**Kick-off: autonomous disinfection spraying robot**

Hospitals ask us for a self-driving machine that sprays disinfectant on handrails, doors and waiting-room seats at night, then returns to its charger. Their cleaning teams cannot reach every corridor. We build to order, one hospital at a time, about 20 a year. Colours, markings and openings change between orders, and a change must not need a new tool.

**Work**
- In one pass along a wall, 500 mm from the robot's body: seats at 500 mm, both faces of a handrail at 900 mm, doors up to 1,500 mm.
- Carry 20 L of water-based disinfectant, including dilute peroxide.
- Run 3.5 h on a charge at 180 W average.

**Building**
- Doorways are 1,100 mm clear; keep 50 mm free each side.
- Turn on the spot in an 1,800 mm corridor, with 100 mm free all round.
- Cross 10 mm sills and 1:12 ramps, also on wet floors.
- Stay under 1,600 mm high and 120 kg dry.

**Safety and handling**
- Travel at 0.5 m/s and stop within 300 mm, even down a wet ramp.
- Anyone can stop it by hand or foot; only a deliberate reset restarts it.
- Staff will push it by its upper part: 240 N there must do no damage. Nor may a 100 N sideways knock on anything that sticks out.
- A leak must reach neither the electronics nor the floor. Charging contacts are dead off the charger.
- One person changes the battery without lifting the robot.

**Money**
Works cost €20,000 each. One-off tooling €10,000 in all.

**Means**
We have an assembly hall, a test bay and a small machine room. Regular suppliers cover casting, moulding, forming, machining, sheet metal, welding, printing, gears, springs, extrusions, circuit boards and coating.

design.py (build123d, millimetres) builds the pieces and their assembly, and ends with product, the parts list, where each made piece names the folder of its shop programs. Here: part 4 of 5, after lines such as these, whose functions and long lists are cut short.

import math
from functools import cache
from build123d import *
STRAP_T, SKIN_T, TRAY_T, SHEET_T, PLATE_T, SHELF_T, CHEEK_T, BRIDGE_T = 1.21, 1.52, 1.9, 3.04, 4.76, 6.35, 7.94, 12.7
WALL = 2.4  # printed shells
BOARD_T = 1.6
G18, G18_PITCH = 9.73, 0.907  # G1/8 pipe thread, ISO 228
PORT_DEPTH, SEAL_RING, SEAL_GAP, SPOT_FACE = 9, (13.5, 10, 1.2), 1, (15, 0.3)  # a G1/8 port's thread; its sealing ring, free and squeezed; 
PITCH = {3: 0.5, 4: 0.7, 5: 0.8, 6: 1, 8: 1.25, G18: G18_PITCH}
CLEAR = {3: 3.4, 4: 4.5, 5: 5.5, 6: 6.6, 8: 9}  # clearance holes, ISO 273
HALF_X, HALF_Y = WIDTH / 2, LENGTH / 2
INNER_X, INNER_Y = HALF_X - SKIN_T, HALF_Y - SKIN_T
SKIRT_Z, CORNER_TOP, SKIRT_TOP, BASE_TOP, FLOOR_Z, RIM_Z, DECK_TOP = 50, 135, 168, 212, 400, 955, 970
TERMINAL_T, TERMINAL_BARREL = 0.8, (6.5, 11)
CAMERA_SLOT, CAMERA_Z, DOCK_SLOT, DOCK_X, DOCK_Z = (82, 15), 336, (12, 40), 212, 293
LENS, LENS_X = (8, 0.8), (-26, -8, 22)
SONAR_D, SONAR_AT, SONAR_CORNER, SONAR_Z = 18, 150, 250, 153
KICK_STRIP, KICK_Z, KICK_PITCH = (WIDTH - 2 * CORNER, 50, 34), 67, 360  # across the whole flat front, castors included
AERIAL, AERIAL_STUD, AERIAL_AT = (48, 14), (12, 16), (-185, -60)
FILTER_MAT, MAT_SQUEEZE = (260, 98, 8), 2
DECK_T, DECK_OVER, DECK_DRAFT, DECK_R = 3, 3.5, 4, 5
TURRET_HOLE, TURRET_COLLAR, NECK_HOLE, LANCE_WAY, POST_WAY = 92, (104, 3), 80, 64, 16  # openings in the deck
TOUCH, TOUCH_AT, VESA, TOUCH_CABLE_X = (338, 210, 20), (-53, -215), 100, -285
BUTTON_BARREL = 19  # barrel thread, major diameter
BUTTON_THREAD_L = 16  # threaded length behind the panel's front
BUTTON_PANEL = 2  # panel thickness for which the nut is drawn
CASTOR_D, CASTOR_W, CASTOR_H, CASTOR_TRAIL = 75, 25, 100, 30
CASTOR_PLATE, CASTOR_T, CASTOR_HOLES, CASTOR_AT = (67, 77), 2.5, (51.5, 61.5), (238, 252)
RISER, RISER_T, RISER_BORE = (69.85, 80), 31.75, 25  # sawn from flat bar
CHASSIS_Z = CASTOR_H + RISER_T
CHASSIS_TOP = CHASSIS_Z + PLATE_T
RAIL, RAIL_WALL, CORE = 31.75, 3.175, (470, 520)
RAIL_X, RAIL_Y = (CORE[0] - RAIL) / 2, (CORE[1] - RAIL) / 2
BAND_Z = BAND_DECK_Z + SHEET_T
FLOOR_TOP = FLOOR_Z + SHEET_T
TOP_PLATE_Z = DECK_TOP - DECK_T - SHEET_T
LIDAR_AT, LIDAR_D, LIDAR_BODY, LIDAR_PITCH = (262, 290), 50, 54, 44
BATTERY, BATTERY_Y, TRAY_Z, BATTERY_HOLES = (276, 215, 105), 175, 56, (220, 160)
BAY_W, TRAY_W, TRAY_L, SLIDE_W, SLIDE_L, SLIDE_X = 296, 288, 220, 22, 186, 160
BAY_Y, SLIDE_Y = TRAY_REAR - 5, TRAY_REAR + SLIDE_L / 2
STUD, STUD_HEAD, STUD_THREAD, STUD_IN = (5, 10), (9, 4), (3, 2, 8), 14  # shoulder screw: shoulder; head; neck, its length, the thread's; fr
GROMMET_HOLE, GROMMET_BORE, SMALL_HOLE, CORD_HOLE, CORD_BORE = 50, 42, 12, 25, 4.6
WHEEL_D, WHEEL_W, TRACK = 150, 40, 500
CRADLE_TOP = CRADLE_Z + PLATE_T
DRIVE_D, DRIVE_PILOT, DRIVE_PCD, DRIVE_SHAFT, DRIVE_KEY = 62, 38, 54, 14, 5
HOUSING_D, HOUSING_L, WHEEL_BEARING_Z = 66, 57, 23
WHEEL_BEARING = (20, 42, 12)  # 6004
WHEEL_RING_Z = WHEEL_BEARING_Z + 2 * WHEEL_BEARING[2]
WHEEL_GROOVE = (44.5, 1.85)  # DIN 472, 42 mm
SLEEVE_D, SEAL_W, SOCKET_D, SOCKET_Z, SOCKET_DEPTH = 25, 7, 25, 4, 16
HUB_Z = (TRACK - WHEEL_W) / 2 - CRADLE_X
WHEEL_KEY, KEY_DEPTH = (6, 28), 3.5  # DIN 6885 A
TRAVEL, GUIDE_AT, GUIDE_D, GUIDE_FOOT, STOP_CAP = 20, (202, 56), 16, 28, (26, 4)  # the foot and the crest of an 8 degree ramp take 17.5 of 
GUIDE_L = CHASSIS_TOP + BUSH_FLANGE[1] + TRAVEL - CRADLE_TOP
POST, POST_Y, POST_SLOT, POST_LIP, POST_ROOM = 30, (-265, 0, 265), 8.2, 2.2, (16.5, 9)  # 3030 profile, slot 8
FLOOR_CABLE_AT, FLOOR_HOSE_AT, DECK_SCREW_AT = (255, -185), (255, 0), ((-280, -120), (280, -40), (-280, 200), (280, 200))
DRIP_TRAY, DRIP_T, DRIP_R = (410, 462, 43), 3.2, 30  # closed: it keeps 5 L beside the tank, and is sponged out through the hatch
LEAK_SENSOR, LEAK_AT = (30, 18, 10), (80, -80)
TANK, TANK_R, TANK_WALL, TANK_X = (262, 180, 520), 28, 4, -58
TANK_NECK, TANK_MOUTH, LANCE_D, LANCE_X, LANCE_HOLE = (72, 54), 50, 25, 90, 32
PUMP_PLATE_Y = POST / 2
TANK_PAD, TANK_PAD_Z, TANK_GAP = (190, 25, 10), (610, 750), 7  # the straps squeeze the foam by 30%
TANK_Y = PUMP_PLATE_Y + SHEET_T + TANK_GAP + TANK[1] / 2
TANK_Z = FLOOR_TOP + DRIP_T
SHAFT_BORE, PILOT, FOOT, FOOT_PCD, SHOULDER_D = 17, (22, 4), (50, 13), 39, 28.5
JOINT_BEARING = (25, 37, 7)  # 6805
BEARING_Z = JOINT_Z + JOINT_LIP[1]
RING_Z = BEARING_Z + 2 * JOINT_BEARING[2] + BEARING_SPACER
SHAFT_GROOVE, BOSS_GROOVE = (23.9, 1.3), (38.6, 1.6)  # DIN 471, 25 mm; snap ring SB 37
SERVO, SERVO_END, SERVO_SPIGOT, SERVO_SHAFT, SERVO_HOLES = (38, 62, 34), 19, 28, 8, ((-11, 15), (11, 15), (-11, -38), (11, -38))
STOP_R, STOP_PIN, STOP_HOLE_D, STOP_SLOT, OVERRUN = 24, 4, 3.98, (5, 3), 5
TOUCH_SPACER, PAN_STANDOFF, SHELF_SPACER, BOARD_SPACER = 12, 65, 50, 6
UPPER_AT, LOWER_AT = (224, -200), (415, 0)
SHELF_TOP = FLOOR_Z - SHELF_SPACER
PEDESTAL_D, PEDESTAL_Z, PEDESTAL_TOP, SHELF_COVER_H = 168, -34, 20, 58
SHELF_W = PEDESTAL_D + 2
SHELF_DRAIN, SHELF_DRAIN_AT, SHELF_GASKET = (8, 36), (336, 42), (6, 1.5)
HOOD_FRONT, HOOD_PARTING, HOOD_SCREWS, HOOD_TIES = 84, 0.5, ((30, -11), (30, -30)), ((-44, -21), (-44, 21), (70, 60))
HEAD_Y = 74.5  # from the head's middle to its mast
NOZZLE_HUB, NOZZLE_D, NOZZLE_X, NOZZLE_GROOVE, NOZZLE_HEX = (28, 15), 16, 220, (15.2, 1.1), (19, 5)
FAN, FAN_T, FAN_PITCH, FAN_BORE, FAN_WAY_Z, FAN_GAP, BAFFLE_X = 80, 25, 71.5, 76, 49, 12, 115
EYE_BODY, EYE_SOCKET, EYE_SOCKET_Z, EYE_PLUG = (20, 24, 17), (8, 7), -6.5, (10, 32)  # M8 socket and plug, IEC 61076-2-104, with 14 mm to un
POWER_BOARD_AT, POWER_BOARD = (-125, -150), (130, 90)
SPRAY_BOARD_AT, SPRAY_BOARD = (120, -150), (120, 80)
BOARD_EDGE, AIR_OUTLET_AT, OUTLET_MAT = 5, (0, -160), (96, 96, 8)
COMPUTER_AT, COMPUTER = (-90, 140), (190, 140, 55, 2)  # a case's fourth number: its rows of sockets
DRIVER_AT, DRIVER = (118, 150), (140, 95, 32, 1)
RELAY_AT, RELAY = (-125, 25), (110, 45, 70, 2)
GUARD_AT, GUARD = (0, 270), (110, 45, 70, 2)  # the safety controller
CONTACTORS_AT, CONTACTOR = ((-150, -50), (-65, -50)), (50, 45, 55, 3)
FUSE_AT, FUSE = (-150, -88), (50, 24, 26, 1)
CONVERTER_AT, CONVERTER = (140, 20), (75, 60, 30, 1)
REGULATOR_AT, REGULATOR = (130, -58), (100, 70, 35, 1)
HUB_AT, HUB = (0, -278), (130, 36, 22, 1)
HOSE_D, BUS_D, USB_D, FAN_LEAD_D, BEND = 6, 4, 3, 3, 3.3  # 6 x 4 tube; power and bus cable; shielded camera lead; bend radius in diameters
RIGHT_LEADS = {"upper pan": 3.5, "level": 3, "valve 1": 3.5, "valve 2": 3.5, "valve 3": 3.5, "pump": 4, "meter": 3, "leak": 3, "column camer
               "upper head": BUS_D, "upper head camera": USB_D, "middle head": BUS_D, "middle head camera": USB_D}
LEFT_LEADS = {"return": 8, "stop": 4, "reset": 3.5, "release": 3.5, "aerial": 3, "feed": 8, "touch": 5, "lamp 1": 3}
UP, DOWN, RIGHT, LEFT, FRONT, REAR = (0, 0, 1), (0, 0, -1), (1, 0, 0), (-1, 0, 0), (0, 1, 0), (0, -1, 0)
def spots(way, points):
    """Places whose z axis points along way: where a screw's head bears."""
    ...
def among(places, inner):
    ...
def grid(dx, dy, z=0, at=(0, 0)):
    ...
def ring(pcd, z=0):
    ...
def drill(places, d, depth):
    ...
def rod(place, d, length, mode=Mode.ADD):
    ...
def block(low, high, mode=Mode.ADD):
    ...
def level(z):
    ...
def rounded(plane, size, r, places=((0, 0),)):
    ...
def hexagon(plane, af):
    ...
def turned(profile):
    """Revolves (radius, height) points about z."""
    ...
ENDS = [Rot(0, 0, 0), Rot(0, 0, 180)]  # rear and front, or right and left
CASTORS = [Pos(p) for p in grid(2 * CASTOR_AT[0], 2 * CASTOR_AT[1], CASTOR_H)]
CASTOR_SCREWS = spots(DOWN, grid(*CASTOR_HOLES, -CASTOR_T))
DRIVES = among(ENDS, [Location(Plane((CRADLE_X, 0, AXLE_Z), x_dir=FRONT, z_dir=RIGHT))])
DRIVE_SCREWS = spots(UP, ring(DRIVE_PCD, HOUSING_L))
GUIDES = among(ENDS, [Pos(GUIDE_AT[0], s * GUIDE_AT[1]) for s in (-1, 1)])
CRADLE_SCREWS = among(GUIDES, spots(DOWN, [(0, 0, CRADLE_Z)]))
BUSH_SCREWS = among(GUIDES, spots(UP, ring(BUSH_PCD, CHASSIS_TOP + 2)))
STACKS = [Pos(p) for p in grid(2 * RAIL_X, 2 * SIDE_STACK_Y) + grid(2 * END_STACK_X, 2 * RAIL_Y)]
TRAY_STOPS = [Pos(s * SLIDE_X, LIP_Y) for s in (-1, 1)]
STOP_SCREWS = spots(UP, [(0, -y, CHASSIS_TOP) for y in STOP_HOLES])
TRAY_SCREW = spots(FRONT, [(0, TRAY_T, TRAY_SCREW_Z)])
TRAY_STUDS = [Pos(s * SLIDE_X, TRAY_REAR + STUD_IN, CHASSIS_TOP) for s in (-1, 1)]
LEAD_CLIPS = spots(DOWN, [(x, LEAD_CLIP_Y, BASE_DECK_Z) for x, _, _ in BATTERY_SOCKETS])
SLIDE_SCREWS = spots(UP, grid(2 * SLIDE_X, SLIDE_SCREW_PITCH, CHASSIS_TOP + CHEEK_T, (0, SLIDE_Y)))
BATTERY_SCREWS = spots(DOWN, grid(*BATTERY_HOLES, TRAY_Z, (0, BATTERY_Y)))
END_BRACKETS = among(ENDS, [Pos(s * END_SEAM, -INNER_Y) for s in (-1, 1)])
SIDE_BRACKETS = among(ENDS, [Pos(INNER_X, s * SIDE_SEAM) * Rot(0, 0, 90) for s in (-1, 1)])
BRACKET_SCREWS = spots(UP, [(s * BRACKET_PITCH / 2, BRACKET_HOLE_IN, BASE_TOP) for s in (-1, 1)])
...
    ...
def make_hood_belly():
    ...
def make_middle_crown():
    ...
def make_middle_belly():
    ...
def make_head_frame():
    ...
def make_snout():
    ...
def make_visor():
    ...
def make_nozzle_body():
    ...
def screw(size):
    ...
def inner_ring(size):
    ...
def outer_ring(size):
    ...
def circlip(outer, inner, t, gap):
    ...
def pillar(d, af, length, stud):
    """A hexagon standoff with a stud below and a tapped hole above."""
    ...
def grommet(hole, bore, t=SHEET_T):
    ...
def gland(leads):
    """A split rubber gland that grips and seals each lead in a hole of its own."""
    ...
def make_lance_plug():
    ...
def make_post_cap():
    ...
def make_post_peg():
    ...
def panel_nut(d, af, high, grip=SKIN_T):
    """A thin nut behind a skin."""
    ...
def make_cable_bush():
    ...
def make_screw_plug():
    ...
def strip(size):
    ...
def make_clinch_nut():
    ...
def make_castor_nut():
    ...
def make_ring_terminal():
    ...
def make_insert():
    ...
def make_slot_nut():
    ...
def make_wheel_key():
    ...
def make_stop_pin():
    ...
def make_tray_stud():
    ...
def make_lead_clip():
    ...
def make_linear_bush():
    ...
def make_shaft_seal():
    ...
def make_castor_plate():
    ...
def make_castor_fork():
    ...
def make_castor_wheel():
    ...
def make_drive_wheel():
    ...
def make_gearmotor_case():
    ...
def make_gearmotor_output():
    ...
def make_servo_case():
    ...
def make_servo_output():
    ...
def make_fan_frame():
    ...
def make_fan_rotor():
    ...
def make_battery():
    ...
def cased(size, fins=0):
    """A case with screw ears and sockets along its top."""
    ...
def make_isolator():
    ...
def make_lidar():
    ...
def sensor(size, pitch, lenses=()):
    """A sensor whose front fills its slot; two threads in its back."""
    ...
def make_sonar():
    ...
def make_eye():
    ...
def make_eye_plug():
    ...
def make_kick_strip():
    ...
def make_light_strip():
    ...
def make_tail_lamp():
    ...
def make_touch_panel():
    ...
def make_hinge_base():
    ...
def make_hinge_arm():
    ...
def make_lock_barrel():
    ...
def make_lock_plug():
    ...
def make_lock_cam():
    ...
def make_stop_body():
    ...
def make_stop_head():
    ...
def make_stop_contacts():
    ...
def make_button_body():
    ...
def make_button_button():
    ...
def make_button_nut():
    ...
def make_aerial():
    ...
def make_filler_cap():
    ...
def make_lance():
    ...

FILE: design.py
def make_pump():
    with BuildPart() as pump:
        for x, y, _ in grid(60, 76):
            rod(Pos(x, y), 14, 4)  # rubber mounts
        extrude(rounded(level(4), (76, 92), 7), amount=3)
        rod(spots(FRONT, [(0, -55, 30)])[0], 50, 75)
        block((-24, 20, 6), (24, 62, 56))
        rod(spots(RIGHT, [(-42, 50, 20)])[0], 12, 84)
        drill(PUMP_SCREWS, CLEAR[4], 7)
    return pump.part


def inline(d, height, lever=0, spill=0, side=0):
    """A fitting on a clip, with a push-in port above and below. spill: the height of a third port; side: its reach to the left."""
    with BuildPart() as part:
        extrude(rounded(Plane.XY, (62, 18), 5), amount=5)
        rod(Pos(0, 0, 4), d, height)
        rod(spots(FRONT, [(0, -32, 20)])[0], 13, 64)
        if spill:
            rod(Pos(0, 0, height), 13, spill - height)
        if side:
            rod(spots(LEFT, [(0, 0, 20)])[0], 13, side)
        if lever:
            extrude(rounded(level(height + 4), (9, lever), 4), amount=7)
        drill(CLIP_SCREWS, CLEAR[4], 5)
    return part.part


def make_solenoid_valve():
    with BuildPart() as valve:  # its body swivels on the stem, so that the push-in port can be turned to the rear
        rod(Pos(0, 0, -6), G18, 6)
        extrude(hexagon(Plane.XY, 14), amount=5)
        extrude(rounded(level(5), (20, 20), 3), amount=19)
        extrude(rounded(level(24), (28, 20), 5), amount=38)
        rod(spots(REAR, [(0, 0, 13)])[0], 12, 24)
    return valve.part


def make_push_fitting():
    with BuildPart() as fitting:
        with BuildSketch():
            RegularPolygon(6.5, 6, major_radius=False)
        extrude(amount=5)
        rod(Pos(0, 0, -6), G18, 6)
        rod(Pos(), 11.8, 19)
        drill([Pos(0, 0, 19)], 4.5, 25)
        drill([Pos(0, 0, 19)], 6, 17)
    return fitting.part


def make_nozzle():
    with BuildPart() as nozzle:
        with BuildSketch():
            RegularPolygon(6.5, 6, major_radius=False)
        extrude(amount=6)
        turned([(0, -6), (G18 / 2, -6), (G18 / 2, 6), (6, 6), (6, 12), (2.5, 16), (0, 16)])
        drill([Pos(0, 0, 16)], 0.3, 22)
        drill(spots(DOWN, [(0, 0, -6)]), 4.5, 19)
    return nozzle.part


# ---------------------------------------------------------------- assembly
PLACED, STANDARD = {}, {}
HERE = [Location()]


def put(name, piece, places=HERE):
    PLACED[name] = places
    return [place * piece for place in places]


def screws(name, size, places):
    STANDARD[name] = {"bought": size, **({"material": "stainless steel", "finish": "stainless steel"} if size.endswith("A4") else {})}  # A4 where the disinfectant gets
    return put(name, screw(size), places)


def lifted(places, z):
    return among(places, [Pos(0, 0, z)])


if __name__ == "__main__":
    wheel_bearings = among(DRIVES, [Pos(0, 0, WHEEL_BEARING_Z + k * WHEEL_BEARING[2]) for k in range(2)])
    gearmotors = lifted(DRIVES, -PLATE_T)
    washers = lifted(GUIDES, CRADLE_TOP + GUIDE_L) + lifted(DRIVES, HUB_Z + WHEEL_W)
    castor_axles = among(CASTORS, spots(RIGHT, [(0, -CASTOR_TRAIL, CASTOR_D / 2 - CASTOR_H)]))
    sonars = among(ENDS, SIDE_SONARS) + among(ENDS[1:], END_SONARS)
    fans = among(HEADS, [HEAD_FAN]) + [BAND_FAN]
    eyes = among(HEADS, [EYE]) + [UPPER * COLUMN_EYE]
    nozzles = among(HEADS, [NOZZLE])
    lance_seat = [Pos(TANK_X + LANCE_X, TANK_Y, TANK_Z + TANK[2])]
    board_posts = BOARD_POSTS + among(FRAMES, HEAD_BOARD_POSTS)
    manifold_seats = lifted(among([MANIFOLD_PLACE], PORTS + MANIFOLD_ENDS), -SPOT_FACE[1])
    nozzle_seats = among(nozzles, [Pos(0, 0, NOZZLE_HEX[1]), *spots(DOWN, [(0, 0, -NOZZLE_HUB[1] - 4)])])
    *ports, plugged_end, inlet = lifted(manifold_seats, SEAL_GAP)
    nozzle_ends = lifted(nozzle_seats, SEAL_GAP)
    top_t = DECK_T + SHEET_T
    slot_nuts = lifted(POST_SCREWS, -SKIN_T - POST_LIP) + lifted(PUMP_PLATE_SCREWS, -SHEET_T - POST_LIP)
    assembly = Compound(children=[
        *put("Chassis plate", make_chassis_plate()),  # Chassis plate
        *put("Castor riser", make_castor_riser(), CASTORS),  # Castor riser
        *put("Castor plate", make_castor_plate(), CASTORS),  # Castor plate

        *put("Castor fork", make_castor_fork(), CASTORS),  # Castor fork
        *put("Castor wheel", make_castor_wheel(), castor_axles),  # Castor wheel
        *screws("Castor screw", "ISO4762 M6x50", among(CASTORS, CASTOR_SCREWS)),  # Castor screw
        *put("Castor nut", make_castor_nut(), among(CASTORS, spots(UP, grid(*CASTOR_HOLES, RISER_T + PLATE_T)))),  # Castor nut
        *put("Wheel cradle", make_wheel_cradle(), ENDS),  # Wheel cradle
        *put("Wheel housing", make_wheel_housing(), DRIVES),  # Wheel housing
        *put("Wheel shaft", make_wheel_shaft(), DRIVES),  # Wheel shaft
        *put("Wheel bearing inner ring", inner_ring(WHEEL_BEARING), wheel_bearings),  # Wheel bearing inner ring
        *put("Wheel bearing outer ring", outer_ring(WHEEL_BEARING), wheel_bearings),  # Wheel bearing outer ring
        *put("Wheel circlip", circlip(WHEEL_GROOVE[0], 36.3, 1.75, 7), lifted(DRIVES, WHEEL_RING_Z)),  # Wheel circlip
        *put("Seal sleeve", make_seal_sleeve(), lifted(DRIVES, WHEEL_RING_Z)),  # Seal sleeve
        *put("Shaft seal", make_shaft_seal(), lifted(DRIVES, HOUSING_L - SEAL_W - 0.5)),  # Shaft seal
        *put("Wheel key", make_wheel_key(), among(DRIVES, [Pos(0, WHEEL_BEARING[0] / 2 - KEY_DEPTH, HUB_Z + WHEEL_W / 2)])),  # Wheel key
        *put("Drive wheel", make_drive_wheel(), lifted(DRIVES, HUB_Z)),  # Drive wheel
        *put("Gearmotor case", make_gearmotor_case(), gearmotors),  # Gearmotor case
        *put("Gearmotor output", make_gearmotor_output(), gearmotors),  # Gearmotor output
        *screws("Gearmotor screw", "ISO4762 M5x70", among(DRIVES, DRIVE_SCREWS)),  # Gearmotor screw
        *put("Guide shaft", make_guide_shaft(), lifted(GUIDES, CRADLE_TOP)),  # Guide shaft
        *screws("Cradle screw, thread lock", "ISO7380 M6x16", CRADLE_SCREWS),  # Cradle screw, thread lock
        *put("End washer", make_end_washer(), washers),  # End washer
        *screws("End screw, thread lock", "ISO7380 M6x16", lifted(washers, STOP_CAP[1])),  # End screw, thread lock
        *put("Linear bush", make_linear_bush(), lifted(GUIDES, CHASSIS_TOP)),  # Linear bush
        *screws("Bush screw", "ISO4762 M4x6", BUSH_SCREWS),  # Bush screw
        *put("Suspension spring", make_suspension_spring(), lifted(GUIDES, CRADLE_TOP)),  # Suspension spring
        *put("Slide block", make_slide_block(), [Pos(s * SLIDE_X, SLIDE_Y, CHASSIS_TOP) for s in (-1, 1)]),  # Slide block
        *screws("Slide screw", "ISO10642 M4x12", SLIDE_SCREWS),  # Slide screw
        *put("Battery tray", make_battery_tray()),  # Battery tray
        *put("Tray stud", make_tray_stud(), TRAY_STUDS),  # Tray stud
        *put("Tray stop", make_tray_stop(), TRAY_STOPS),  # Tray stop
        *screws("Stop screw, thread lock", "ISO7380 M4x10", among(TRAY_STOPS, STOP_SCREWS)),  # Stop screw, thread lock
        *screws("Tray screw, nylon patch", "ISO7380 M4x8", among(TRAY_STOPS, TRAY_SCREW)),  # Tray screw, nylon patch
        *put("Battery", make_battery(), [Pos(0, BATTERY_Y, TRAY_Z + TRAY_T)]),  # Battery
        *screws("Battery screw, thread lock", "ISO7380 M6x10", BATTERY_SCREWS),  # Battery screw, thread lock
        *put("Contact carrier", make_contact_carrier()),  # Contact carrier
        *put("Long contact", make_long_contact(), LONG_CONTACTS),  # Long contact
        *put("Short contact", make_short_contact(), SHORT_CONTACTS),  # Short contact
        *screws("Contact screw", "ISO7380 M3x10", CONTACT_SCREWS),  # Contact screw
        *put("Ring terminal", make_ring_terminal(), TERMINALS),  # Ring terminal
        *screws("Terminal screw", "ISO7380 M3x5", lifted(TERMINALS, TERMINAL_T)),  # Terminal screw
        *screws("Carrier screw", "ISO7380 M4x10", CARRIER_SCREWS),  # Carrier screw
        *put("Sensor hub", cased(HUB), [Pos(*HUB_AT, CHASSIS_TOP)]),  # Sensor hub
        *screws("Hub screw, nylon patch", "ISO7380 M4x8", HUB_SCREWS),  # Hub screw, nylon patch
        *put("Base standoff", make_base_standoff(), lifted(STACKS, CHASSIS_TOP)),  # Base standoff
        *screws("Standoff screw, thread lock", "ISO7380 M8x20", among(STACKS, spots(DOWN, [(0, 0, CHASSIS_Z)]))),  # Standoff screw, thread lock
        *screws("Standoff stud", "ROD M8x70", lifted(STACKS, BASE_TOP + RAIL / 2 + 35)),  # Standoff stud
        *put("Base deck", make_base_deck()),  # Base deck
        *put("Lead clip", make_lead_clip(), LEAD_CLIPS),  # Lead clip
        *put("End bracket", make_end_bracket(), END_BRACKETS),  # End bracket
        *put("Side bracket", make_side_bracket(), SIDE_BRACKETS),  # Side bracket
        *screws("Bracket screw", "ISO7380 M4x8", among(END_BRACKETS + SIDE_BRACKETS, BRACKET_SCREWS)),  # Bracket screw
        *put("Lidar", make_lidar(), LIDARS),  # Lidar
        *screws("Lidar screw", "ISO7380 M3x8", LIDAR_SCREWS),  # Lidar screw
        *put("Rear skirt", make_rear_skirt()),  # Rear skirt
        *put("Front skirt", make_front_skirt(), ENDS[1:]),  # Front skirt
        *put("Side skirt", make_side_skirt(), ENDS),  # Side skirt
        *put("Right corner", make_right_corner(), ENDS),  # Right corner
        *put("Left corner", make_left_corner(), ENDS),  # Left corner
        *put("Light band", make_light_band(), ENDS),  # Light band
        *screws("Skirt screw", "ISO7380 M4x8", PANEL_SCREWS + among(ENDS[1:], FRONT_SKIRT_SCREWS) + among(ENDS, SIDE_SKIRT_SCREWS + corner_screws(1) + corner_screws(-1) + LIGHT_SCREWS)),  # Skirt screw
        *put("Light strip", make_light_strip(), ENDS),  # Light strip
        *put("Ultrasonic sensor", make_sonar(), sonars),  # Ultrasonic sensor
        *put("Sensor nut", panel_nut(SONAR_D, 22, 4), sonars),  # Sensor nut
        *put("Kick strip", make_kick_strip(), among(ENDS[1:], [Pos(0, -HALF_Y, KICK_Z)])),  # Kick strip
        *screws("Kick screw", "ISO7380 M4x8", among(ENDS[1:], KICK_SCREWS)),  # Kick screw
        *put("End rail", make_end_rail(), among(ENDS, [Pos(0, -RAIL_Y, BASE_TOP + RAIL / 2)])),  # End rail
        *put("Side rail", make_side_rail(), among(ENDS, [Pos(RAIL_X, 0, BASE_TOP + RAIL / 2) * Rot(0, 0, 90)])),  # Side rail
        *put("Electronics deck", make_electronics_deck()),  # Electronics deck
        *put("Band standoff", make_band_standoff(), lifted(STACKS, BAND_Z)),  # Band standoff
        *put("Computer", cased(COMPUTER, 16), [Pos(*COMPUTER_AT, BAND_Z)]),  # Computer
        *put("Wheel driver", cased(DRIVER, 12), [Pos(*DRIVER_AT, BAND_Z)]),  # Wheel driver
        *put("Safety relay", cased(RELAY), [Pos(*RELAY_AT, BAND_Z)]),  # Safety relay
        *put("Safety controller", cased(GUARD), [Pos(*GUARD_AT, BAND_Z)]),  # Safety controller
        *put("Contactor", cased(CONTACTOR), [Pos(*at, BAND_Z) for at in CONTACTORS_AT]),  # Contactor
        *put("Feed fuse", cased(FUSE), [Pos(*FUSE_AT, BAND_Z)]),  # Feed fuse
        *put("Regulator", cased(REGULATOR, 10), [Pos(*REGULATOR_AT, BAND_Z)]),  # Regulator
        *put("Converter", cased(CONVERTER, 8), [Pos(*CONVERTER_AT, BAND_Z)]),  # Converter
        *screws("Case screw, thread lock", "ISO7380 M4x8", CASE_SCREWS),  # Case screw, thread lock
        *put("Power board", make_power_board(), [Pos(*POWER_BOARD_AT, BAND_Z + BOARD_SPACER)]),  # Power board
        *put("Spray board", make_spray_board(), [Pos(*SPRAY_BOARD_AT, BAND_Z + BOARD_SPACER)]),  # Spray board
        *put("Head board", make_head_board(), among(FRAMES, [HEAD_BOARD_PLACE])),  # Head board
        *put("Board pillar", pillar(3, 5, BOARD_SPACER, 4), board_posts),  # Board pillar
        *screws("Board screw", "ISO7380 M3x5", lifted(board_posts, BOARD_SPACER + BOARD_T)),  # Board screw
        *put("Fan frame", make_fan_frame(), fans),  # Fan frame
        *put("Fan pillar", pillar(3, 5.5, FAN_GAP, 6), among(HEADS, FAN_POSTS)),  # Fan pillar
        *put("Fan rotor", make_fan_rotor(), fans),  # Fan rotor
        *screws("Fan screw", "ISO7380 M3x30 A4", among(fans, FAN_SCREWS)),  # Fan screw
        *put("Sensor rail", make_sensor_rail(), ENDS),  # Sensor rail
        *put("Depth camera", sensor(CAMERA_SLOT, (45, 0), LENS_X), among(ENDS, spots(REAR, [(0, SENSOR_Y, CAMERA_Z)]))),  # Depth camera
        *put("Range sensor", sensor(DOCK_SLOT, (0, 24)), among(ENDS, spots(REAR, [(s * DOCK_X, SENSOR_Y, DOCK_Z) for s in (-1, 1)]))),  # Range sensor
        *screws("Sensor screw", "ISO7380 M3x6", among(ENDS, SENSOR_SCREWS)),  # Sensor screw
        *put("Band panel", make_band_panel(), ENDS),  # Band panel
        *screws("Foot screw", "ISO7380 M4x8", among(ENDS, SENSOR_RAIL_SCREWS + BAND_PANEL_SCREWS)),  # Foot screw
        *put("Right band cover", make_right_band_cover()),  # Right band cover
        *put("Left band cover", make_left_band_cover(), ENDS[1:]),  # Left band cover
        *put("Filter mat", strip(FILTER_MAT), spots(RIGHT, [(-INNER_X, 0, AIR_Z)])),  # Filter mat
        *put("Air duct", make_air_duct(), [BAND_FAN]),  # Air duct
        *screws("Duct screw", "ISO7380 M4x10", among([BAND_FAN], DUCT_SCREWS)),  # Duct screw
        *put("Outlet mat", strip(OUTLET_MAT), [Pos(*AIR_OUTLET_AT, BAND_Z)]),  # Outlet mat
        *screws("Band screw", "ISO7380 M4x8", among(ENDS, BAND_COVER_SCREWS)),  # Band screw
        *put("Cable grommet", grommet(GROMMET_HOLE, GROMMET_BORE), [Pos(0, 0, BAND_Z)]),  # Cable grommet
        *put("Right gland", gland(RIGHT_LEADS), GLANDS[:1]),  # Right gland
        *put("Left gland", gland(LEFT_LEADS), GLANDS[1:]),  # Left gland
        *put("Hose grommet", grommet(SMALL_HOLE, HOSE_D), among(FRAMES, [HOSE_WAY]) + [Pos(*FLOOR_HOSE_AT, FLOOR_TOP)]),  # Hose grommet
        *put("Lead grommet", grommet(SMALL_HOLE, FAN_LEAD_D), among(FRAMES, [FAN_LEAD_WAY])),  # Lead grommet
        *put("Cabinet floor", make_cabinet_floor()),  # Cabinet floor
        *put("Band rail", make_band_rail(), ENDS),  # Band rail
        *screws("Rail screw", "ISO7380 M4x8", among(ENDS, BAND_RAIL_SCREWS)),  # Rail screw
        *put("Clinch nut", make_clinch_nut(), [p for places in CLINCHED.values() for p in places]),  # Clinch nut
        *screws("Floor screw", "ISO7380 M8x20", lifted(STACKS, FLOOR_TOP)),  # Floor screw
        *put("Post", make_post(), lifted(LONG_POSTS, FLOOR_TOP)),  # Post
        *put("Short post", make_short_post(), lifted(SHORT_POSTS, FLOOR_TOP)),  # Short post
        *put("Post peg", make_post_peg(), PEGS),  # Post peg
        *screws("Post screw", "ISO7380 M8x20", among(POSTS, spots(DOWN, [(0, 0, FLOOR_Z)])) + lifted(LONG_POSTS, TOP_PLATE_Z + SHEET_T)),  # Post screw
        *put("Slot nut", make_slot_nut(), slot_nuts),  # Slot nut
        *put("Tail lamp", make_tail_lamp(), LAMPS),  # Tail lamp
        *screws("Lamp screw", "ISO7380 M3x6", LAMP_SCREWS),  # Lamp screw
        *put("Switch bracket", make_switch_bracket()),  # Switch bracket
        *put("Isolator", make_isolator(), [ISOLATOR]),  # Isolator
        *screws("Switch screw", "ISO7380 M4x8", ISOLATOR_SCREWS + SERVICE_SCREWS),  # Switch screw
        *put("Drip tray", make_drip_tray(), [Pos(0, 0, FLOOR_TOP + DRIP_TRAY[2]) * Rot(180, 0, 0)]),  # Drip tray
        *put("Leak sensor", strip(LEAK_SENSOR), [Pos(*LEAK_AT, TANK_Z)]),  # Leak sensor
        *put("Pump plate", make_pump_plate()),  # Pump plate
        *screws("Plate screw", "ISO7380 M4x10", PUMP_PLATE_SCREWS),  # Plate screw
        *put("Tank pad", strip(TANK_PAD), [Pos(TANK_X, PUMP_PLATE_Y + SHEET_T, z) * Rot(-90, 0, 0) for z in TANK_PAD_Z]),  # Tank pad
        *put("Tank", make_tank(), [Pos(TANK_X, TANK_Y, TANK_Z)]),  # Tank
        *put("Tank strap", make_tank_strap(), STRAPS),  # Tank strap
        *screws("Strap screw, thread lock", "ISO7380 M4x8 A4", among(STRAPS, STRAP_SCREWS)),  # Strap screw, thread lock
        *put("Filler cap", make_filler_cap(), [Pos(TANK_X, TANK_Y, TANK_Z + TANK[2] + TANK_NECK[1])]),  # Filler cap
        *put("Lance seal", grommet(LANCE_HOLE, LANCE_D - 1, TANK_WALL), lance_seat),  # Lance seal
        *put("Suction lance", make_lance(), lifted(lance_seat, 2)),  # Suction lance
        *put("Pump", make_pump(), [PUMP]),  # Pump
        *screws("Pump screw", "ISO7380 M4x12 A4", among([PUMP], PUMP_SCREWS)),  # Pump screw
        *put("Valve bracket", make_valve_bracket()),  # Valve bracket
        *screws("Valve bracket screw", "ISO7380 M4x8 A4", VALVE_BRACKET_SCREWS),  # Valve bracket screw
        *put("Strainer", inline(36, 60), [STRAINER]),  # Strainer
        *put("Shut-off valve", inline(22, 30, 40, side=18), [VALVE]),  # Shut-off valve
        *put("Tank valve", inline(30, 58), [TANK_VALVE]),  # Tank valve
        *put("Relief valve", inline(26, 30, spill=46), [RELIEF]),  # Relief valve
        *put("Flow meter", inline(34, 30), [METER]),  # Flow meter
        *screws("Clip screw", "ISO7380 M4x10 A4", PLUMBING_SCREWS),  # Clip screw
        *put("Manifold", make_manifold(), [MANIFOLD_PLACE]),  # Manifold
        *screws("Manifold screw", "ISO7380 M4x30 A4", among([MANIFOLD_PLACE], MANIFOLD_SCREWS)),  # Manifold screw
        *put("Solenoid valve", make_solenoid_valve(), ports),  # Solenoid valve
        *put("Screw plug", make_screw_plug(), [plugged_end]),  # Screw plug
        *put("Sealing ring", sleeve(*SEAL_RING, 0), nozzle_seats + manifold_seats),  # Sealing ring
        *put("Push-in fitting", make_push_fitting(), nozzle_ends[1::2] + [inlet]),  # Push-in fitting
        *put("Rear skin", make_rear_skin()),  # Rear skin
        *put("Front skin", make_front_skin(), ENDS[1:]),  # Front skin
        *screws("Skin screw", "ISO7380 M4x8", among(ENDS, SKIN_SCREWS)),  # Skin screw
        *screws("Side screw", "ISO7380 M4x10", POST_SCREWS),  # Side screw
        *put("Hatch", make_hatch()),  # Hatch
        *put("Hinge base", make_hinge_base(), HINGES),  # Hinge base
        *put("Hinge arm", make_hinge_arm(), HINGES),  # Hinge arm
        *put("Lock barrel", make_lock_barrel(), [LOCK]),  # Lock barrel
        *put("Lock plug", make_lock_plug(), [LOCK]),  # Lock plug
        *put("Lock cam", make_lock_cam(), [LOCK]),  # Lock cam
        *put("Lock nut", panel_nut(12, 14, 2.5), [LOCK]),  # Lock nut
        *put("Stop button body", make_stop_body(), [STOP]),  # Stop button body
        *put("Stop button head", make_stop_head(), [STOP]),  # Stop button head
        *put("Stop button nut", sleeve(29, 22, 6), lifted([STOP], -DECK_T - 6)),  # Stop button nut
        *put("Stop button contacts", make_stop_contacts(), [STOP]),  # Stop button contacts
        *put("Reset button body", make_button_body(), [RESET]),  # Reset button body
        *put("Reset button head", make_button_button(), [RESET]),  # Reset button head
        *put("Reset button nut", make_button_nut(), lifted([RESET], BUTTON_PANEL - top_t)),  # Reset button nut
        *put("Brake release body", make_button_body(), [RELEASE]),  # Brake release body
        *put("Brake release head", make_button_button(), [RELEASE]),  # Brake release head
        *put("Brake release nut", make_button_nut(), lifted([RELEASE], BUTTON_PANEL - top_t)),  # Brake release nut
        *put("Aerial", make_aerial(), [AERIAL_PLACE]),  # Aerial
        *put("Aerial nut", panel_nut(AERIAL_STUD[0], 17, 4, top_t), [AERIAL_PLACE]),  # Aerial nut
        *put("Top plate", make_top_plate()),  # Top plate
        *put("Deck", make_deck(), [Pos(0, 0, RIM_Z)]),  # Deck
        *screws("Deck screw", "ISO7380 M4x8", DECK_SCREWS),  # Deck screw
        *put("Cord grommet", grommet(CORD_HOLE, CORD_BORE, top_t), [Pos(TOUCH_CABLE_X, TOUCH_AT[1], DECK_TOP)]),  # Cord grommet
        *put("Neck grommet", grommet(NECK_HOLE, TANK_NECK[0] - 1, top_t), [Pos(TANK_X, TANK_Y, DECK_TOP)]),  # Neck grommet
        *put("Lance plug", make_lance_plug(), [Pos(TANK_X + LANCE_X, TANK_Y, DECK_TOP)]),  # Lance plug
        *put("Post cap", make_post_cap(), lifted(POSTS, DECK_TOP)),  # Post cap
        *put("Turret collar", make_turret_collar(), [Pos(*UPPER_AT, DECK_TOP)]),  # Turret collar
        *put("Touch panel", make_touch_panel(), [Pos(*TOUCH_AT, DECK_TOP + TOUCH_SPACER)]),  # Touch panel
        *screws("Touch screw", "ISO7380 M4x12", TOUCH_SCREWS),  # Touch screw
        *put("Spacer", pillar(4, 7, TOUCH_SPACER, 6), lifted(TOUCH_SCREWS, -top_t - TOUCH_SPACER)),  # Spacer
        *put("Turret bridge", make_turret_bridge()),  # Turret bridge
        *screws("Bridge screw", "ISO7380 M8x35", lifted(SHORT_POSTS, TOP_PLATE_Z + SHEET_T)),  # Bridge screw
        *screws("Upper pan screw", "ISO4762 M4x25", UPPER_PAN_SCREWS),  # Upper pan screw
        *put("Shelf plate", make_shelf_plate()),  # Shelf plate
        *put("Shelf spacer", pillar(6, 10, SHELF_SPACER, 6), lifted(SHELF_SCREWS, -SHEET_T - SHELF_SPACER)),  # Shelf spacer
        *screws("Shelf screw", "ISO7380 M6x12", SHELF_SCREWS),  # Shelf screw
        *put("Shelf cover", make_shelf_cover()),  # Shelf cover
        *put("Shelf gasket", strip((SHELF_W, *SHELF_GASKET)), spots(LEFT, [(HALF_X + 1, 0, (FLOOR_Z + SHELF_TOP + SHELF_COVER_H) / 2)])),  # Shelf gasket
        *screws("Shelf cover screw", "ISO7380 M3x10", SHELF_COVER_SCREWS),  # Shelf cover screw
        *put("Pan pillar", pillar(4, 8, PAN_STANDOFF, 6), lifted(LOWER_PAN_SCREWS, -SHELF_T - PAN_STANDOFF)),  # Pan pillar
        *screws("Lower pan screw", "ISO7380 M4x12", LOWER_PAN_SCREWS),  # Lower pan screw
        *put("Mast shaft", make_mast_shaft(), SHAFTS[:2]),  # Mast shaft
        *put("Joint shaft", make_joint_shaft(), SHAFTS[2:]),  # Joint shaft
        *put("Joint gear", make_joint_gear(), lifted(SHAFTS, FOOT[1])),  # Joint gear
        *put("Stop pin", make_stop_pin(), among(SHAFTS, [Pos(STOP_R, 0, FOOT[1] + 0.5)])),  # Stop pin
        *screws("Gear screw, thread lock", "ISO4762 M4x25", among(SHAFTS, GEAR_SCREWS)),  # Gear screw, thread lock
        *put("Mast housing", make_mast_housing(), HOUSINGS[:2]),  # Mast housing
        *put("Joint housing", make_joint_housing(), HOUSINGS[2:]),  # Joint housing
        *put("Joint bearing inner ring", inner_ring(JOINT_BEARING), JOINT_BEARINGS),  # Joint bearing inner ring
        *put("Joint bearing outer ring", outer_ring(JOINT_BEARING), JOINT_BEARINGS),  # Joint bearing outer ring
        *put("Mast sleeve", make_mast_sleeve(), lifted(HOUSINGS[:2], BEARING_Z + JOINT_BEARING[2])),  # Mast sleeve
        *put("Bearing spacer", make_bearing_spacer(), lifted(HOUSINGS[2:], BEARING_Z + JOINT_BEARING[2])),  # Bearing spacer
        *put("Snap ring", circlip(BOSS_GROOVE[0], 35.2, 1.5, 4), [p * Pos(0, 0, RING_Z + reach) for p, reach in zip(HOUSINGS, JOINT_REACHES)]),  # Snap ring

        *put("Shaft circlip", circlip(28.7, SHAFT_GROOVE[0], 1.2, 4), [p * Pos(0, 0, RING_Z + reach) for p, reach in zip(SHAFTS, JOINT_REACHES)]),  # Shaft circlip
        *put("Servo case", make_servo_case(), SERVOS),  # Servo case
        *put("Servo output", make_servo_output(), PINIONS),  # Servo output
        *put("Pinion", make_pinion(), PINIONS),  # Pinion
        *screws("Set screw, thread lock", "ISO4026 M3x4", among(PINIONS, [SET_SCREW])),  # Set screw, thread lock
        *screws("Servo screw", "ISO4762 M3x8", among(HOUSINGS, SERVO_SCREWS)),  # Servo screw
        *put("Upper turret plate", make_upper_turret_plate(), [UPPER]),  # Upper turret plate
        *put("Near cheek", make_near_cheek(), [UPPER]),  # Near cheek
        *put("Far cheek", make_far_cheek(), [UPPER]),  # Far cheek
        *put("Cable bush", make_cable_bush(), among(FRAMES, spots(FRONT, [(0, HEAD_Y + CHEEK_T, 0)]))),  # Cable bush
        *put("Mast spacer", make_mast_spacer(), [UPPER * Plane.XZ.location * LYING.location.inverse()]),  # Mast spacer
        *screws("Mast tie screw", "ISO10642 M4x45", among([UPPER], MAST_TIE_SCREWS)),  # Mast tie screw
        *screws("Mast screw, thread lock", "ISO10642 M4x16", among([UPPER], MAST_SCREWS) + among([LOWER], LOWER_MAST_SCREWS)),  # Mast screw, thread lock
        *put("Drum lug", make_drum_lug(), among([UPPER], LUGS)),  # Drum lug
        *screws("Lug screw", "ISO7380 M4x12", among(among([UPPER], LUGS), LUG_SCREWS)),  # Lug screw
        *put("Drum", make_drum(), [UPPER]),  # Drum
        *screws("Drum screw", "ISO7380 M4x10", among(among([UPPER], LUGS), DRUM_SCREW)),  # Drum screw
        *put("Column cap", make_column_cap(), [UPPER]),  # Column cap
        *screws("Cap screw", "ISO7380 M3x6", among([UPPER], CAP_SCREWS)),  # Cap screw
        *put("Lower turret plate", make_lower_turret_plate(), [LOWER]),  # Lower turret plate
        *put("Lower cheek", make_lower_cheek(), [LOWER]),  # Lower cheek
        *put("Lower mast cover", make_lower_mast_cover(), [LOWER]),  # Lower mast cover
        *screws("Lower tie screw", "ISO7380 M4x30", among([LOWER], LOWER_TIE_SCREWS)),  # Lower tie screw
        *put("Pedestal", make_pedestal(), [LOWER]),  # Pedestal
        *screws("Pedestal screw", "ISO7380 M3x8", among([LOWER], PEDESTAL_SCREWS)),  # Pedestal screw
        *put("Head frame", make_head_frame(), FRAMES),  # Head frame
        *screws("Frame screw, nylon patch", "ISO7380 M4x8", among(FRAMES, FRAME_SCREWS)),  # Frame screw, nylon patch
        *screws("Nose screw, nylon patch", "ISO7380 M3x10", among(HOUSINGS[2:], NOSE_SCREWS)),  # Nose screw, nylon patch
        *put("Hood crown", make_hood_crown(), FRAMES[::2]),  # Hood crown
        *put("Hood belly", make_hood_belly(), FRAMES[::2]),  # Hood belly
        *put("Middle crown", make_middle_crown(), FRAMES[1:2]),  # Middle crown
        *put("Middle belly", make_middle_belly(), FRAMES[1:2]),  # Middle belly
        *screws("Hood screw", "ISO7380 M3x8", among(FRAMES, HOOD_SCREW_SPOTS)),  # Hood screw
        *screws("Hood tie screw", "ISO7380 M3x10", among(FRAMES, HOOD_TIE_SPOTS)),  # Hood tie screw
        *put("Snout", make_snout(), HEADS),  # Snout
        *screws("Snout screw", "ISO7380 M3x8 A4", among(HEADS, SNOUT_SCREWS)),  # Snout screw
        *put("Visor", make_visor(), HEADS),  # Visor
        *screws("Visor screw", "ISO7380 M3x6 A4", among(HEADS, VISOR_SCREWS)),  # Visor screw
        *put("Camera", make_eye(), eyes),  # Camera
        *put("Camera plug", make_eye_plug(), among(eyes, [EYE_BACK])),  # Camera plug
        *screws("Camera screw", "ISO7380 M3x6 A4", among(eyes, EYE_SCREWS)),  # Camera screw
        *put("Nozzle body", make_nozzle_body(), nozzles),  # Nozzle body
        *put("Nozzle circlip", circlip(19, NOZZLE_GROOVE[0], 1, 3), lifted(nozzles, -NOZZLE_HUB[1] - 1)),  # Nozzle circlip
        *put("Nozzle", make_nozzle(), nozzle_ends[::2]),  # Nozzle
        *put("Insert", make_insert(), lifted(PLACED["Visor screw"], -WALL) + lifted(PLACED["Hood tie screw"], -6) + lifted(PLACED["Cap screw"], -WALL - 0.3) + lifted(SHELF_COVER_SCREWS, -SHELF_T)
             + among([BAND_FAN], DUCT_INSERTS)),  # Insert
    ])

    WHITE, GREY, DARK, BLACK = "#d6d9d4", "#7b7f7e", "#666863", "black plastic"
    AL, AL_BAR, STEEL = "aluminium 5052-H32", "aluminium 6061-T6", "mild steel S235"

    def made(material, finish, *names, **more):
        return {n: {"folder": n.lower().replace(" ", "_"), "material": material, "finish": finish, **more} for n in names}

    def bought(name, material, finish, grams, threads=(), **more):
        return {"bought": name, "material": material, "finish": finish, "grams": grams, **({"threads": threads} if threads else {}), **more}

    def point(place, *at):
        return [round(v, 3) for v in (place * Pos(*(at or (0, 0, 0)))).position]

    def way(place, direction=UP):
        return [round(v, 6) for v in (place * Pos(direction)).position - place.position]

    def thread(places, d, depth, male=False, pitch=None):
        return [{"male": male, "d": d, "pitch": pitch or PITCH[d], "from": point(p), "to": point(p, 0, 0, -depth)} for p in places]

    def each(*names):
        return [f"{n}-{k + 1}" for n in names for k in range(len(PLACED[n]))]

    def of(k, sets, *names):
        """The copies that belong to the k-th of so many like sets."""
        return [c for n in names for c in each(n)[k * len(PLACED[n]) // sets:(k + 1) * len(PLACED[n]) // sets]]

    def place_of(copy):
        name, _, number = copy.rpartition("-")
        return PLACED[name][int(number) - 1]

    def fit(copies, direction=UP, travel=120):
        return [{"put": copies, "from": direction, "travel": travel}]

    def drive_in(copies, travel=40, direction=UP):
        """Each copy comes along its own axis; those that come the same way share a step."""
        steps = {}
        for c in copies:
            steps.setdefault(tuple(way(place_of(c), direction)), []).append(c)
        return [{"put": c, "from": list(w), "travel": travel} for w, c in steps.items()]

    def aside(name, first, steps):
        return [{"group": name, "steps": [{"put": first}, *steps]}]

    BUTTONS = ("Reset button", "Brake release")
    stem = thread([Pos()], G18, 6, True)
    gearmotor = "brushless geared motor 24 V 150 W, 30:1, 12 N m, with spring brake 0.3 N m and 1024-line encoder"
    servo = "geared bus servo 24 V, 200:1, 1.8 N m, 30 rpm, keyed shaft, 3.5 N m slip clutch ahead of its 12-bit absolute output encoder, IP65"
    castor = "apparatus castor, swivel, plate 77 x 67, wheel 75 x 25 polyurethane, 75 kg"
    fan, hinge, lock = "axial fan 80 x 80 x 25 with brushless motor, 24 V 8 W, IP68", "concealed gooseneck hinge 30 mm, 90 degrees, bonded", "cam lock 12 x 11, cranked cam 22"
    stop = "mushroom emergency stop button, 22 mm, head 40, twist release, 2 NC"
    button, aerial = "panel push button 19 mm, momentary, flush, 5 A", "low puck aerial for wireless LAN, M12 stud, IP67"
    pieces = {
        **made(STEEL, "dark grey paint", "Chassis plate", "Wheel cradle", "Tray stop"),
        **made(AL, WHITE + " paint", "Rear skirt", "Front skirt", "Side skirt", "Right corner", "Left corner", "Light band", "Band panel", "Right band cover",
               "Left band cover", "Rear skin", "Front skin", "Hatch", "Electronics deck", "Base deck"),
        **made(AL, "aluminium", "Battery tray", "End bracket", "Side bracket", "Sensor rail", "Cabinet floor", "Top plate", "Pump plate", "Valve bracket", "Switch bracket", "Head frame", "Drum lug", "Band rail"),
        **made(AL_BAR, "aluminium", "Castor riser", "Wheel housing", "Base standoff", "Band standoff", "Joint housing", "Bearing spacer",
               "Mast housing", "Mast sleeve", "Turret bridge", "Upper turret plate", "Lower turret plate"),
        **made(AL_BAR, GREY + " paint", "End rail", "Side rail", "Shelf plate"),
        **made(AL_BAR, DARK + " paint", "Near cheek", "Far cheek", "Lower cheek"),
        **made("aluminium 6063-T6", "aluminium", "Post", "Short post"),
        **made("stainless steel 303", "stainless steel", "Wheel shaft", "Seal sleeve", "End washer", "Joint shaft", "Mast shaft"),
        **made("stainless steel 420", "stainless steel", "Joint gear", "Pinion"),  # hardened, and run in grease
        **made("stainless steel 304", "stainless steel", "Tank strap"),
        **made("stainless steel 316", "stainless steel", "Nozzle body", "Manifold"),
        **made("steel C45", "blackened steel", "Guide shaft"),
        **made("spring steel", "blackened steel", "Suspension spring"),
        **made("copper", "copper", "Long contact", "Short contact"),
        **made("acetal (POM)", "white plastic", "Slide block"),
        **made("ABS", GREY + " plastic", "Deck", "Drip tray"),
        **made("HDPE", "#e8e6dc plastic", "Tank"),
        **made("ASA", WHITE + " plastic", "Hood crown", "Hood belly", "Middle crown", "Middle belly", "Visor", "Drum", "Column cap", "Pedestal", "Lower mast cover", "Contact carrier"),
        **made("ASA", DARK + " plastic", "Snout", "Mast spacer", "Air duct"),
        **made("ASA", GREY + " plastic", "Shelf cover", "Turret collar"),
        **made("FR4", "green plastic", "Power board", "Spray board", "Head board"),
        **STANDARD,
        "Insert": {"bought": "INSERT M3x4"},
        "Clinch nut": {"bought": "CLINCH M4"},
        "Castor nut": {"bought": "ISO7040 M6"},
        "Stop pin": bought("hardened dowel pin 4 m6 x 12, steel, ISO 8734", "bearing steel", "ground steel", 1.2),
        "Ring terminal": bought("crimp ring terminal M3, 1.5-2.5 mm2, bent 90 degrees", "copper", "nickel", 0.9),
        **{f"Wheel bearing {r} ring": {"bought": "BEARING 6004"} for r in ("inner", "outer")},
        **{f"Joint bearing {r} ring": {"bought": "BEARING 6805"} for r in ("inner", "outer")},
        "Wheel circlip": bought("bore circlip DIN 472 42 x 1.75", "spring steel", "blackened steel", 5.4, flexible=True),
        "Snap ring": bought("bore snap ring circlip SB 37 x 1.5, stainless", "stainless steel", "stainless steel", 2.2, flexible=True),
        "Shaft circlip": bought("shaft circlip DIN 471 25 x 1.2, stainless", "stainless steel", "stainless steel", 1.8, flexible=True),
        "Nozzle circlip": bought("shaft circlip DIN 471 16 x 1, stainless", "stainless steel", "stainless steel", 0.7, flexible=True),
        "Wheel key": bought("parallel key DIN 6885 A 6 x 6 x 28", "steel", "steel", 7.5),
        "Shaft seal": bought("rotary shaft seal 25 x 42 x 7, type A, nbr", "rubber", "black rubber", 13),
        "Linear bush": bought("long flanged linear ball bush LMF16L, 1230 N", "bearing steel", "ground steel", 187),
        "Slot nut": bought("T-slot nut for profile, slot 8, M4, with sprung ball", "mild steel", "zinc steel", 7, thread([Pos(0, 0, 1.5)], 4, 5.5)),
        **{name: bought(f"hexagon standoff M{d} x {length}, male and female", metal, "nickel", grams, thread([Pos()], d, stud, True) + thread([Pos(0, 0, length)], d, min(length - 1.5, 2 * d)))
           for name, d, length, stud, metal, grams in (("Board pillar", 3, BOARD_SPACER, 4, "brass", 1), ("Fan pillar", 3, FAN_GAP, 6, "stainless steel", 2.4), ("Spacer", 4, TOUCH_SPACER, 6, "stainless steel", 3.8),
                                                       ("Pan pillar", 4, PAN_STANDOFF, 6, "stainless steel", 28), ("Shelf spacer", 6, SHELF_SPACER, 6, "stainless steel", 33))},
        "Post peg": bought("locating pin 8 x 10 with an M4 stud", "stainless steel", "stainless steel", 4, thread([Pos()], 4, 3, True)),
        "Tray stud": bought("shoulder screw 5 x 10, M4, 12.9", "alloy steel 12.9", "blackened steel", 4, thread([Pos(0, 0, -STUD_THREAD[1])], 4, STUD_THREAD[2] - STUD_THREAD[1], True)),
        "Lead clip": bought("self-adhesive wire saddle 20 x 20", "PA6", "white plastic", 1.5),
        "Cable grommet": bought("rubber grommet 50 x 42 x 3", "rubber", "black rubber", 7),
        "Right gland": bought("split multi-cable gland for a 50 mm hole, 14 leads, EPDM, IP65", "rubber", "black rubber", 40),
        "Left gland": bought("split multi-cable gland for a 50 mm hole, 8 leads, EPDM, IP65", "rubber", "black rubber", 40),
        "Hose grommet": bought("sealing grommet 12 x 6 x 3, EPDM", "rubber", "black rubber", 1),
        "Lead grommet": bought("split sealing grommet 12 x 3 x 3, EPDM", "rubber", "black rubber", 1),
        "Cord grommet": bought("split rubber cord grip grommet 25 x 5 x 6", "rubber", "black rubber", 6),
        "Cable bush": bought("split three-hole cord grip bush 22 mm, for 6, 4 and 3 mm, EPDM", "rubber", "black rubber", 2),
        "Neck grommet": bought("sealing grommet 80 x 71 x 6, EPDM", "rubber", "black rubber", 15),
        "Lance plug": bought("closed blanking grommet 64 x 6, EPDM", "rubber", "grey rubber", 15),
        "Post cap": bought("sealing cap for a 16 mm hole", "TPE", GREY + " plastic", 0.4),
        "Shelf gasket": bought("self-adhesive EPDM foam strip 6 x 1.5, 170 long", "foam", "black rubber", 0.3),
        "Filter mat": bought("open-cell mist filter mat 260 x 98 x 8, 30 ppi", "foam", "black rubber", 6),
        "Outlet mat": bought("coarse foam splash mat 96 x 96 x 8, 10 ppi", "foam", "black rubber", 2),
        "Sealing ring": bought("flat sealing ring 10 x 13.5 x 1.2 for G1/8, EPDM", "rubber", "black rubber", 0.1),
        "Screw plug": bought("screw plug DIN 908 G1/8, stainless", "stainless steel 316", "stainless steel", 7, thread([Pos()], G18, 8, True)),
        "Lance seal": bought("tank grommet 32 x 24 x 4, EPDM", "rubber", "black rubber", 4),
        "Tank pad": bought("self-adhesive EPDM foam strip 25 x 10, 190 long", "foam", "black rubber", 7),
        "Castor plate": bought(castor, "zinc steel", "zinc steel", 153),
        "Castor fork": bought(castor, "zinc steel", "blackened steel", 194),
        "Castor wheel": bought(castor, "rubber", "black rubber", 87),
        "Drive wheel": bought("drive wheel 150 x 40, polyurethane on aluminium, bore 20 with keyway", "aluminium", "black rubber", 950),
        "Gearmotor case": bought(gearmotor, "steel", BLACK, 2400, thread(spots(UP, ring(DRIVE_PCD)), 5, 12)),
        "Gearmotor output": bought(gearmotor, "steel", "steel", 60),
        "Servo case": bought(servo, "aluminium", BLACK, 160, thread(spots(DOWN, [(x, y, 0) for x, y in SERVO_HOLES]), 3, 7)),
        "Servo output": bought(servo, "steel", "steel", 9),
        "Fan frame": bought(fan, "PBT-GF30", BLACK, 60),
        "Fan rotor": bought(fan, "PBT-GF30", "dark grey plastic", 30),
        "Battery": bought("lithium-ion battery 25.2 V 40 Ah with protection board, thermistor, data port and 40 A main fuse", "aluminium", "dark blue paint", 10000, thread(spots(DOWN, grid(*BATTERY_HOLES)), 6, 10)),
        "Computer": bought("fanless embedded computer 12 V 30 W with inertial sensor and wireless LAN", "aluminium", BLACK, 1700),
        "Wheel driver": bought("dual brushless motor driver 18 to 36 V, 2 x 20 A, with stop input, two-channel safe stop input (SS1), encoder and brake outputs and a 24 V logic supply", "aluminium", BLACK, 520),
        "Safety relay": bought("two-channel safety relay 24 V with four input pairs, monitored reset and delayed outputs", "PA6", "yellow plastic", 340),
        "Safety controller": bought("safety controller for mobile robots 24 V 5 W: two encoder inputs, speed monitor, field-set outputs, self-resetting protective stop", "PA6", "yellow plastic", 360),
        "Contactor": bought("two-pole contactor 24 V coil, 50 A, with mirror contact", "PA6", "grey plastic", 240),
        "Feed fuse": bought("covered blade fuse holder with a 20 A fuse", "PA6", BLACK, 35),
        "Regulator": bought("buck-boost DC regulator 18 to 36 V in, 24 V 10 A out", "aluminium", "aluminium", 420),
        "Converter": bought("DC converter 18 to 36 V in, 12 V 100 W out", "aluminium", "aluminium", 260),
        "Sensor hub": bought("sensor and light strip hub 24 V, RS-485, with a tested two-channel field output for its ultrasonic sensors", "ABS", "grey plastic", 110),
        "Isolator": bought("two-pole battery isolator switch 48 V 100 A, IP65", "PA6", "red plastic", 150),
        "Lidar": bought("lidar laser scanner 270 degrees with protective-field outputs and eight switched field sets, 12 V 4 W", "PC", BLACK, 190, thread(spots(UP, grid(LIDAR_PITCH, LIDAR_PITCH)), 3, 7)),
        "Depth camera": bought("depth camera, USB, 5 V 2 W", "aluminium", BLACK, 75, thread(spots(DOWN, [(s * 22.5, 0, 0) for s in (-1, 1)]), 3, 6)),
        "Range sensor": bought("infrared range and docking sensor 5 V", "ABS", "#34363a plastic", 20, thread(spots(DOWN, [(0, s * 12, 0) for s in (-1, 1)]), 3, 6)),
        "Ultrasonic sensor": bought("ultrasonic sensor M18 x 1, 24 V", "ABS", WHITE + " plastic", 12, thread([Pos()], SONAR_D, 20, True, 1)),
        "Sensor nut": bought("panel nut M18 x 1", "PA6", "grey plastic", 1, thread([Pos(0, 0, -SKIN_T)], SONAR_D, 4, False, 1)),
        "Camera": bought("camera module, USB on an M8 socket, 5 V, IP67", "aluminium", "dark grey plastic", 16,
                         thread(lifted(EYE_SCREWS, -WALL), 3, 5) + thread(lifted([EYE_BACK], EYE_SOCKET[1]), *EYE_SOCKET, True, 1)),
        "Camera plug": bought("straight M8 plug, 4 pins, IP67, moulded onto its USB lead", "TPU", BLACK, 5, thread([Pos(0, 0, EYE_SOCKET[1])], *EYE_SOCKET, False, 1)),
        "Kick strip": bought("safety edge foot stop switch 530 x 50 on its rail, trips at 5 mm, 35 mm of overtravel, 2 NC", "aluminium", "black rubber", 560, thread(spots(FRONT, [(s * KICK_PITCH / 2, 0, 0) for s in (-1, 1)]), 4, 8)),
        "Light strip": bought("LED strip in a silicone diffuser, 24 x 3, blue, 24 V 6 W", "silicone", "#4a9bff plastic", 110),
        "Tail lamp": bought("LED tail lamp 148 x 26, red, 24 V 1 W", "PC", "#8a2318 plastic", 70),
        "Touch panel": bought("touch monitor 13.3 inch, 12 V 8 W, VESA 100", "aluminium", BLACK, 1300, thread(spots(DOWN, grid(VESA, VESA)), 4, 9)),
        "Hinge base": bought(hinge, "aluminium", "aluminium", 18),
        "Hinge arm": bought(hinge, "aluminium", "aluminium", 33),
        "Lock barrel": bought(lock, "zinc", "chrome", 6, thread([Pos()], 12, 11, True, 1)),
        "Lock plug": bought(lock, "zinc", "chrome", 5),
        "Lock cam": bought(lock, "steel", "zinc steel", 4),
        "Lock nut": bought(lock, "steel", "zinc steel", 1.2, thread([Pos(0, 0, -SKIN_T)], 12, 2.5, False, 1)),
        "Stop button body": bought(stop, "PA6", "yellow plastic", 14, thread([Pos()], 22, 9, True, 1.5)),
        "Stop button head": bought(stop, "PA6", "red plastic", 14),
        "Stop button nut": bought(stop, "PA6", "grey plastic", 4, thread([Pos(0, 0, 6)], 22, 6, False, 1.5)),
        "Stop button contacts": bought(stop, "PA6", "grey plastic", 28),
        **{f"{n} body": bought(button, "stainless steel 304", "stainless steel", 21.6, thread([Pos()], BUTTON_BARREL, BUTTON_THREAD_L, True, 1)) for n in BUTTONS},
        **{f"{n} head": bought(button, "stainless steel 304", "stainless steel", 3.6) for n in BUTTONS},
        **{f"{n} nut": bought(button, "nickel brass", "nickel", 4.2, thread([Pos(0, 0, -BUTTON_PANEL)], BUTTON_BARREL, 3, False, 1)) for n in BUTTONS},
        "Aerial": bought(aerial, "ASA", BLACK, 45, thread([Pos()], *AERIAL_STUD, True, 1)),
        "Aerial nut": bought(aerial, "brass", "nickel", 4, thread([Pos(0, 0, -top_t)], AERIAL_STUD[0], 4, False, 1)),
        "Leak sensor": bought("potted leak sensor 5 V, self-adhesive", "ABS", BLACK, 8),
        "Filler cap": bought("vented plug cap 50 mm", "TPE", BLACK, 60),
        "Suction lance": bought("suction lance 520 mm, open at its foot, with level sensor and a return port that ends above the liquid", "PP", "grey plastic", 130),
        "Tank valve": bought("direct-acting solenoid valve 2/2 normally closed, 3 mm seat, 24 V 4 W, EPDM, 6 mm push-in", "PP", BLACK, 110),
        "Pump": bought("self-priming diaphragm pump 24 V 25 W, 3.5 bar, 1.5 L/min open, EPDM, on rubber mounts", "PP", BLACK, 650),
        "Strainer": bought("line strainer 80 mesh, 6 mm push-in", "PP", "light blue plastic", 55),
        "Shut-off valve": bought("three-way ball valve: run, shut, drain; 6 mm push-in", "PP", "blue plastic", 36),
        "Flow meter": bought("flow meter 1 to 10 L/h, 5 V pulse, 6 mm push-in", "PP", "white plastic", 40),
        "Solenoid valve": bought("solenoid valve 2/2 normally closed, 24 V 4 W, swivel stem G1/8, EPDM", "PP", BLACK, 95, stem),
        "Relief valve": bought("in-line relief valve 3.5 bar with return port, 6 mm push-in", "PP", "grey plastic", 38),
        "Push-in fitting": bought("push-in fitting G1/8, 6 mm tube, stainless", "stainless steel 316", "stainless steel", 13, stem),
        "Nozzle": bought("misting nozzle 0.3 mm with anti-drip valve, G1/8", "stainless steel 316", "stainless steel", 14, stem),
    }

    AXES = ("upper pan", "lower pan", "upper tilt", "middle tilt", "lower tilt")
    TURRETS, HEAD_NAMES, SIDES = ("upper turret", "lower turret"), ("upper head", "middle head", "lower head"), ("right", "left")
    CARRIERS = (TURRETS[0], TURRETS[0], TURRETS[1])
    shafts, housings, sleeves = each("Mast shaft", "Joint shaft"), each("Mast housing", "Joint housing"), each("Mast sleeve", "Bearing spacer")
    shaft_side = lambda k: [shafts[k]] + of(k, 5, "Joint gear", "Stop pin", "Gear screw, thread lock", "Joint bearing inner ring", "Shaft circlip")
    housing_side = lambda k: [housings[k], sleeves[k]] + of(k, 5, "Joint bearing outer ring", "Snap ring", "Servo case", "Servo screw")
    head_posts = lambda k, name: each(name)[8 + 2 * k:10 + 2 * k]
    nozzle_rings = lambda k: each("Sealing ring")[2 * k:2 * k + 2]
    HOODS = (("Hood belly-1", "Hood crown-1"), ("Middle crown-1", "Middle belly-1"), ("Hood belly-2", "Hood crown-2"))  # the half on the frame, then the other
    insert_hosts = ((each("Snout"), VISOR_SCREWS), ([h[0] for h in HOODS], HOOD_TIES), (each("Drum"), CAP_SCREWS), (each("Shelf cover"), SHELF_COVER_SCREWS), (each("Air duct"), DUCT_INSERTS))
    numbered = iter(each("Insert"))
    inserts = {host: [next(numbered) for _ in places] for hosts, places in insert_hosts for host in hosts}
    numbered = iter(each("Clinch nut"))
    clinch_nuts = {host: [next(numbered) for _ in places] for host, places in CLINCHED.items()}
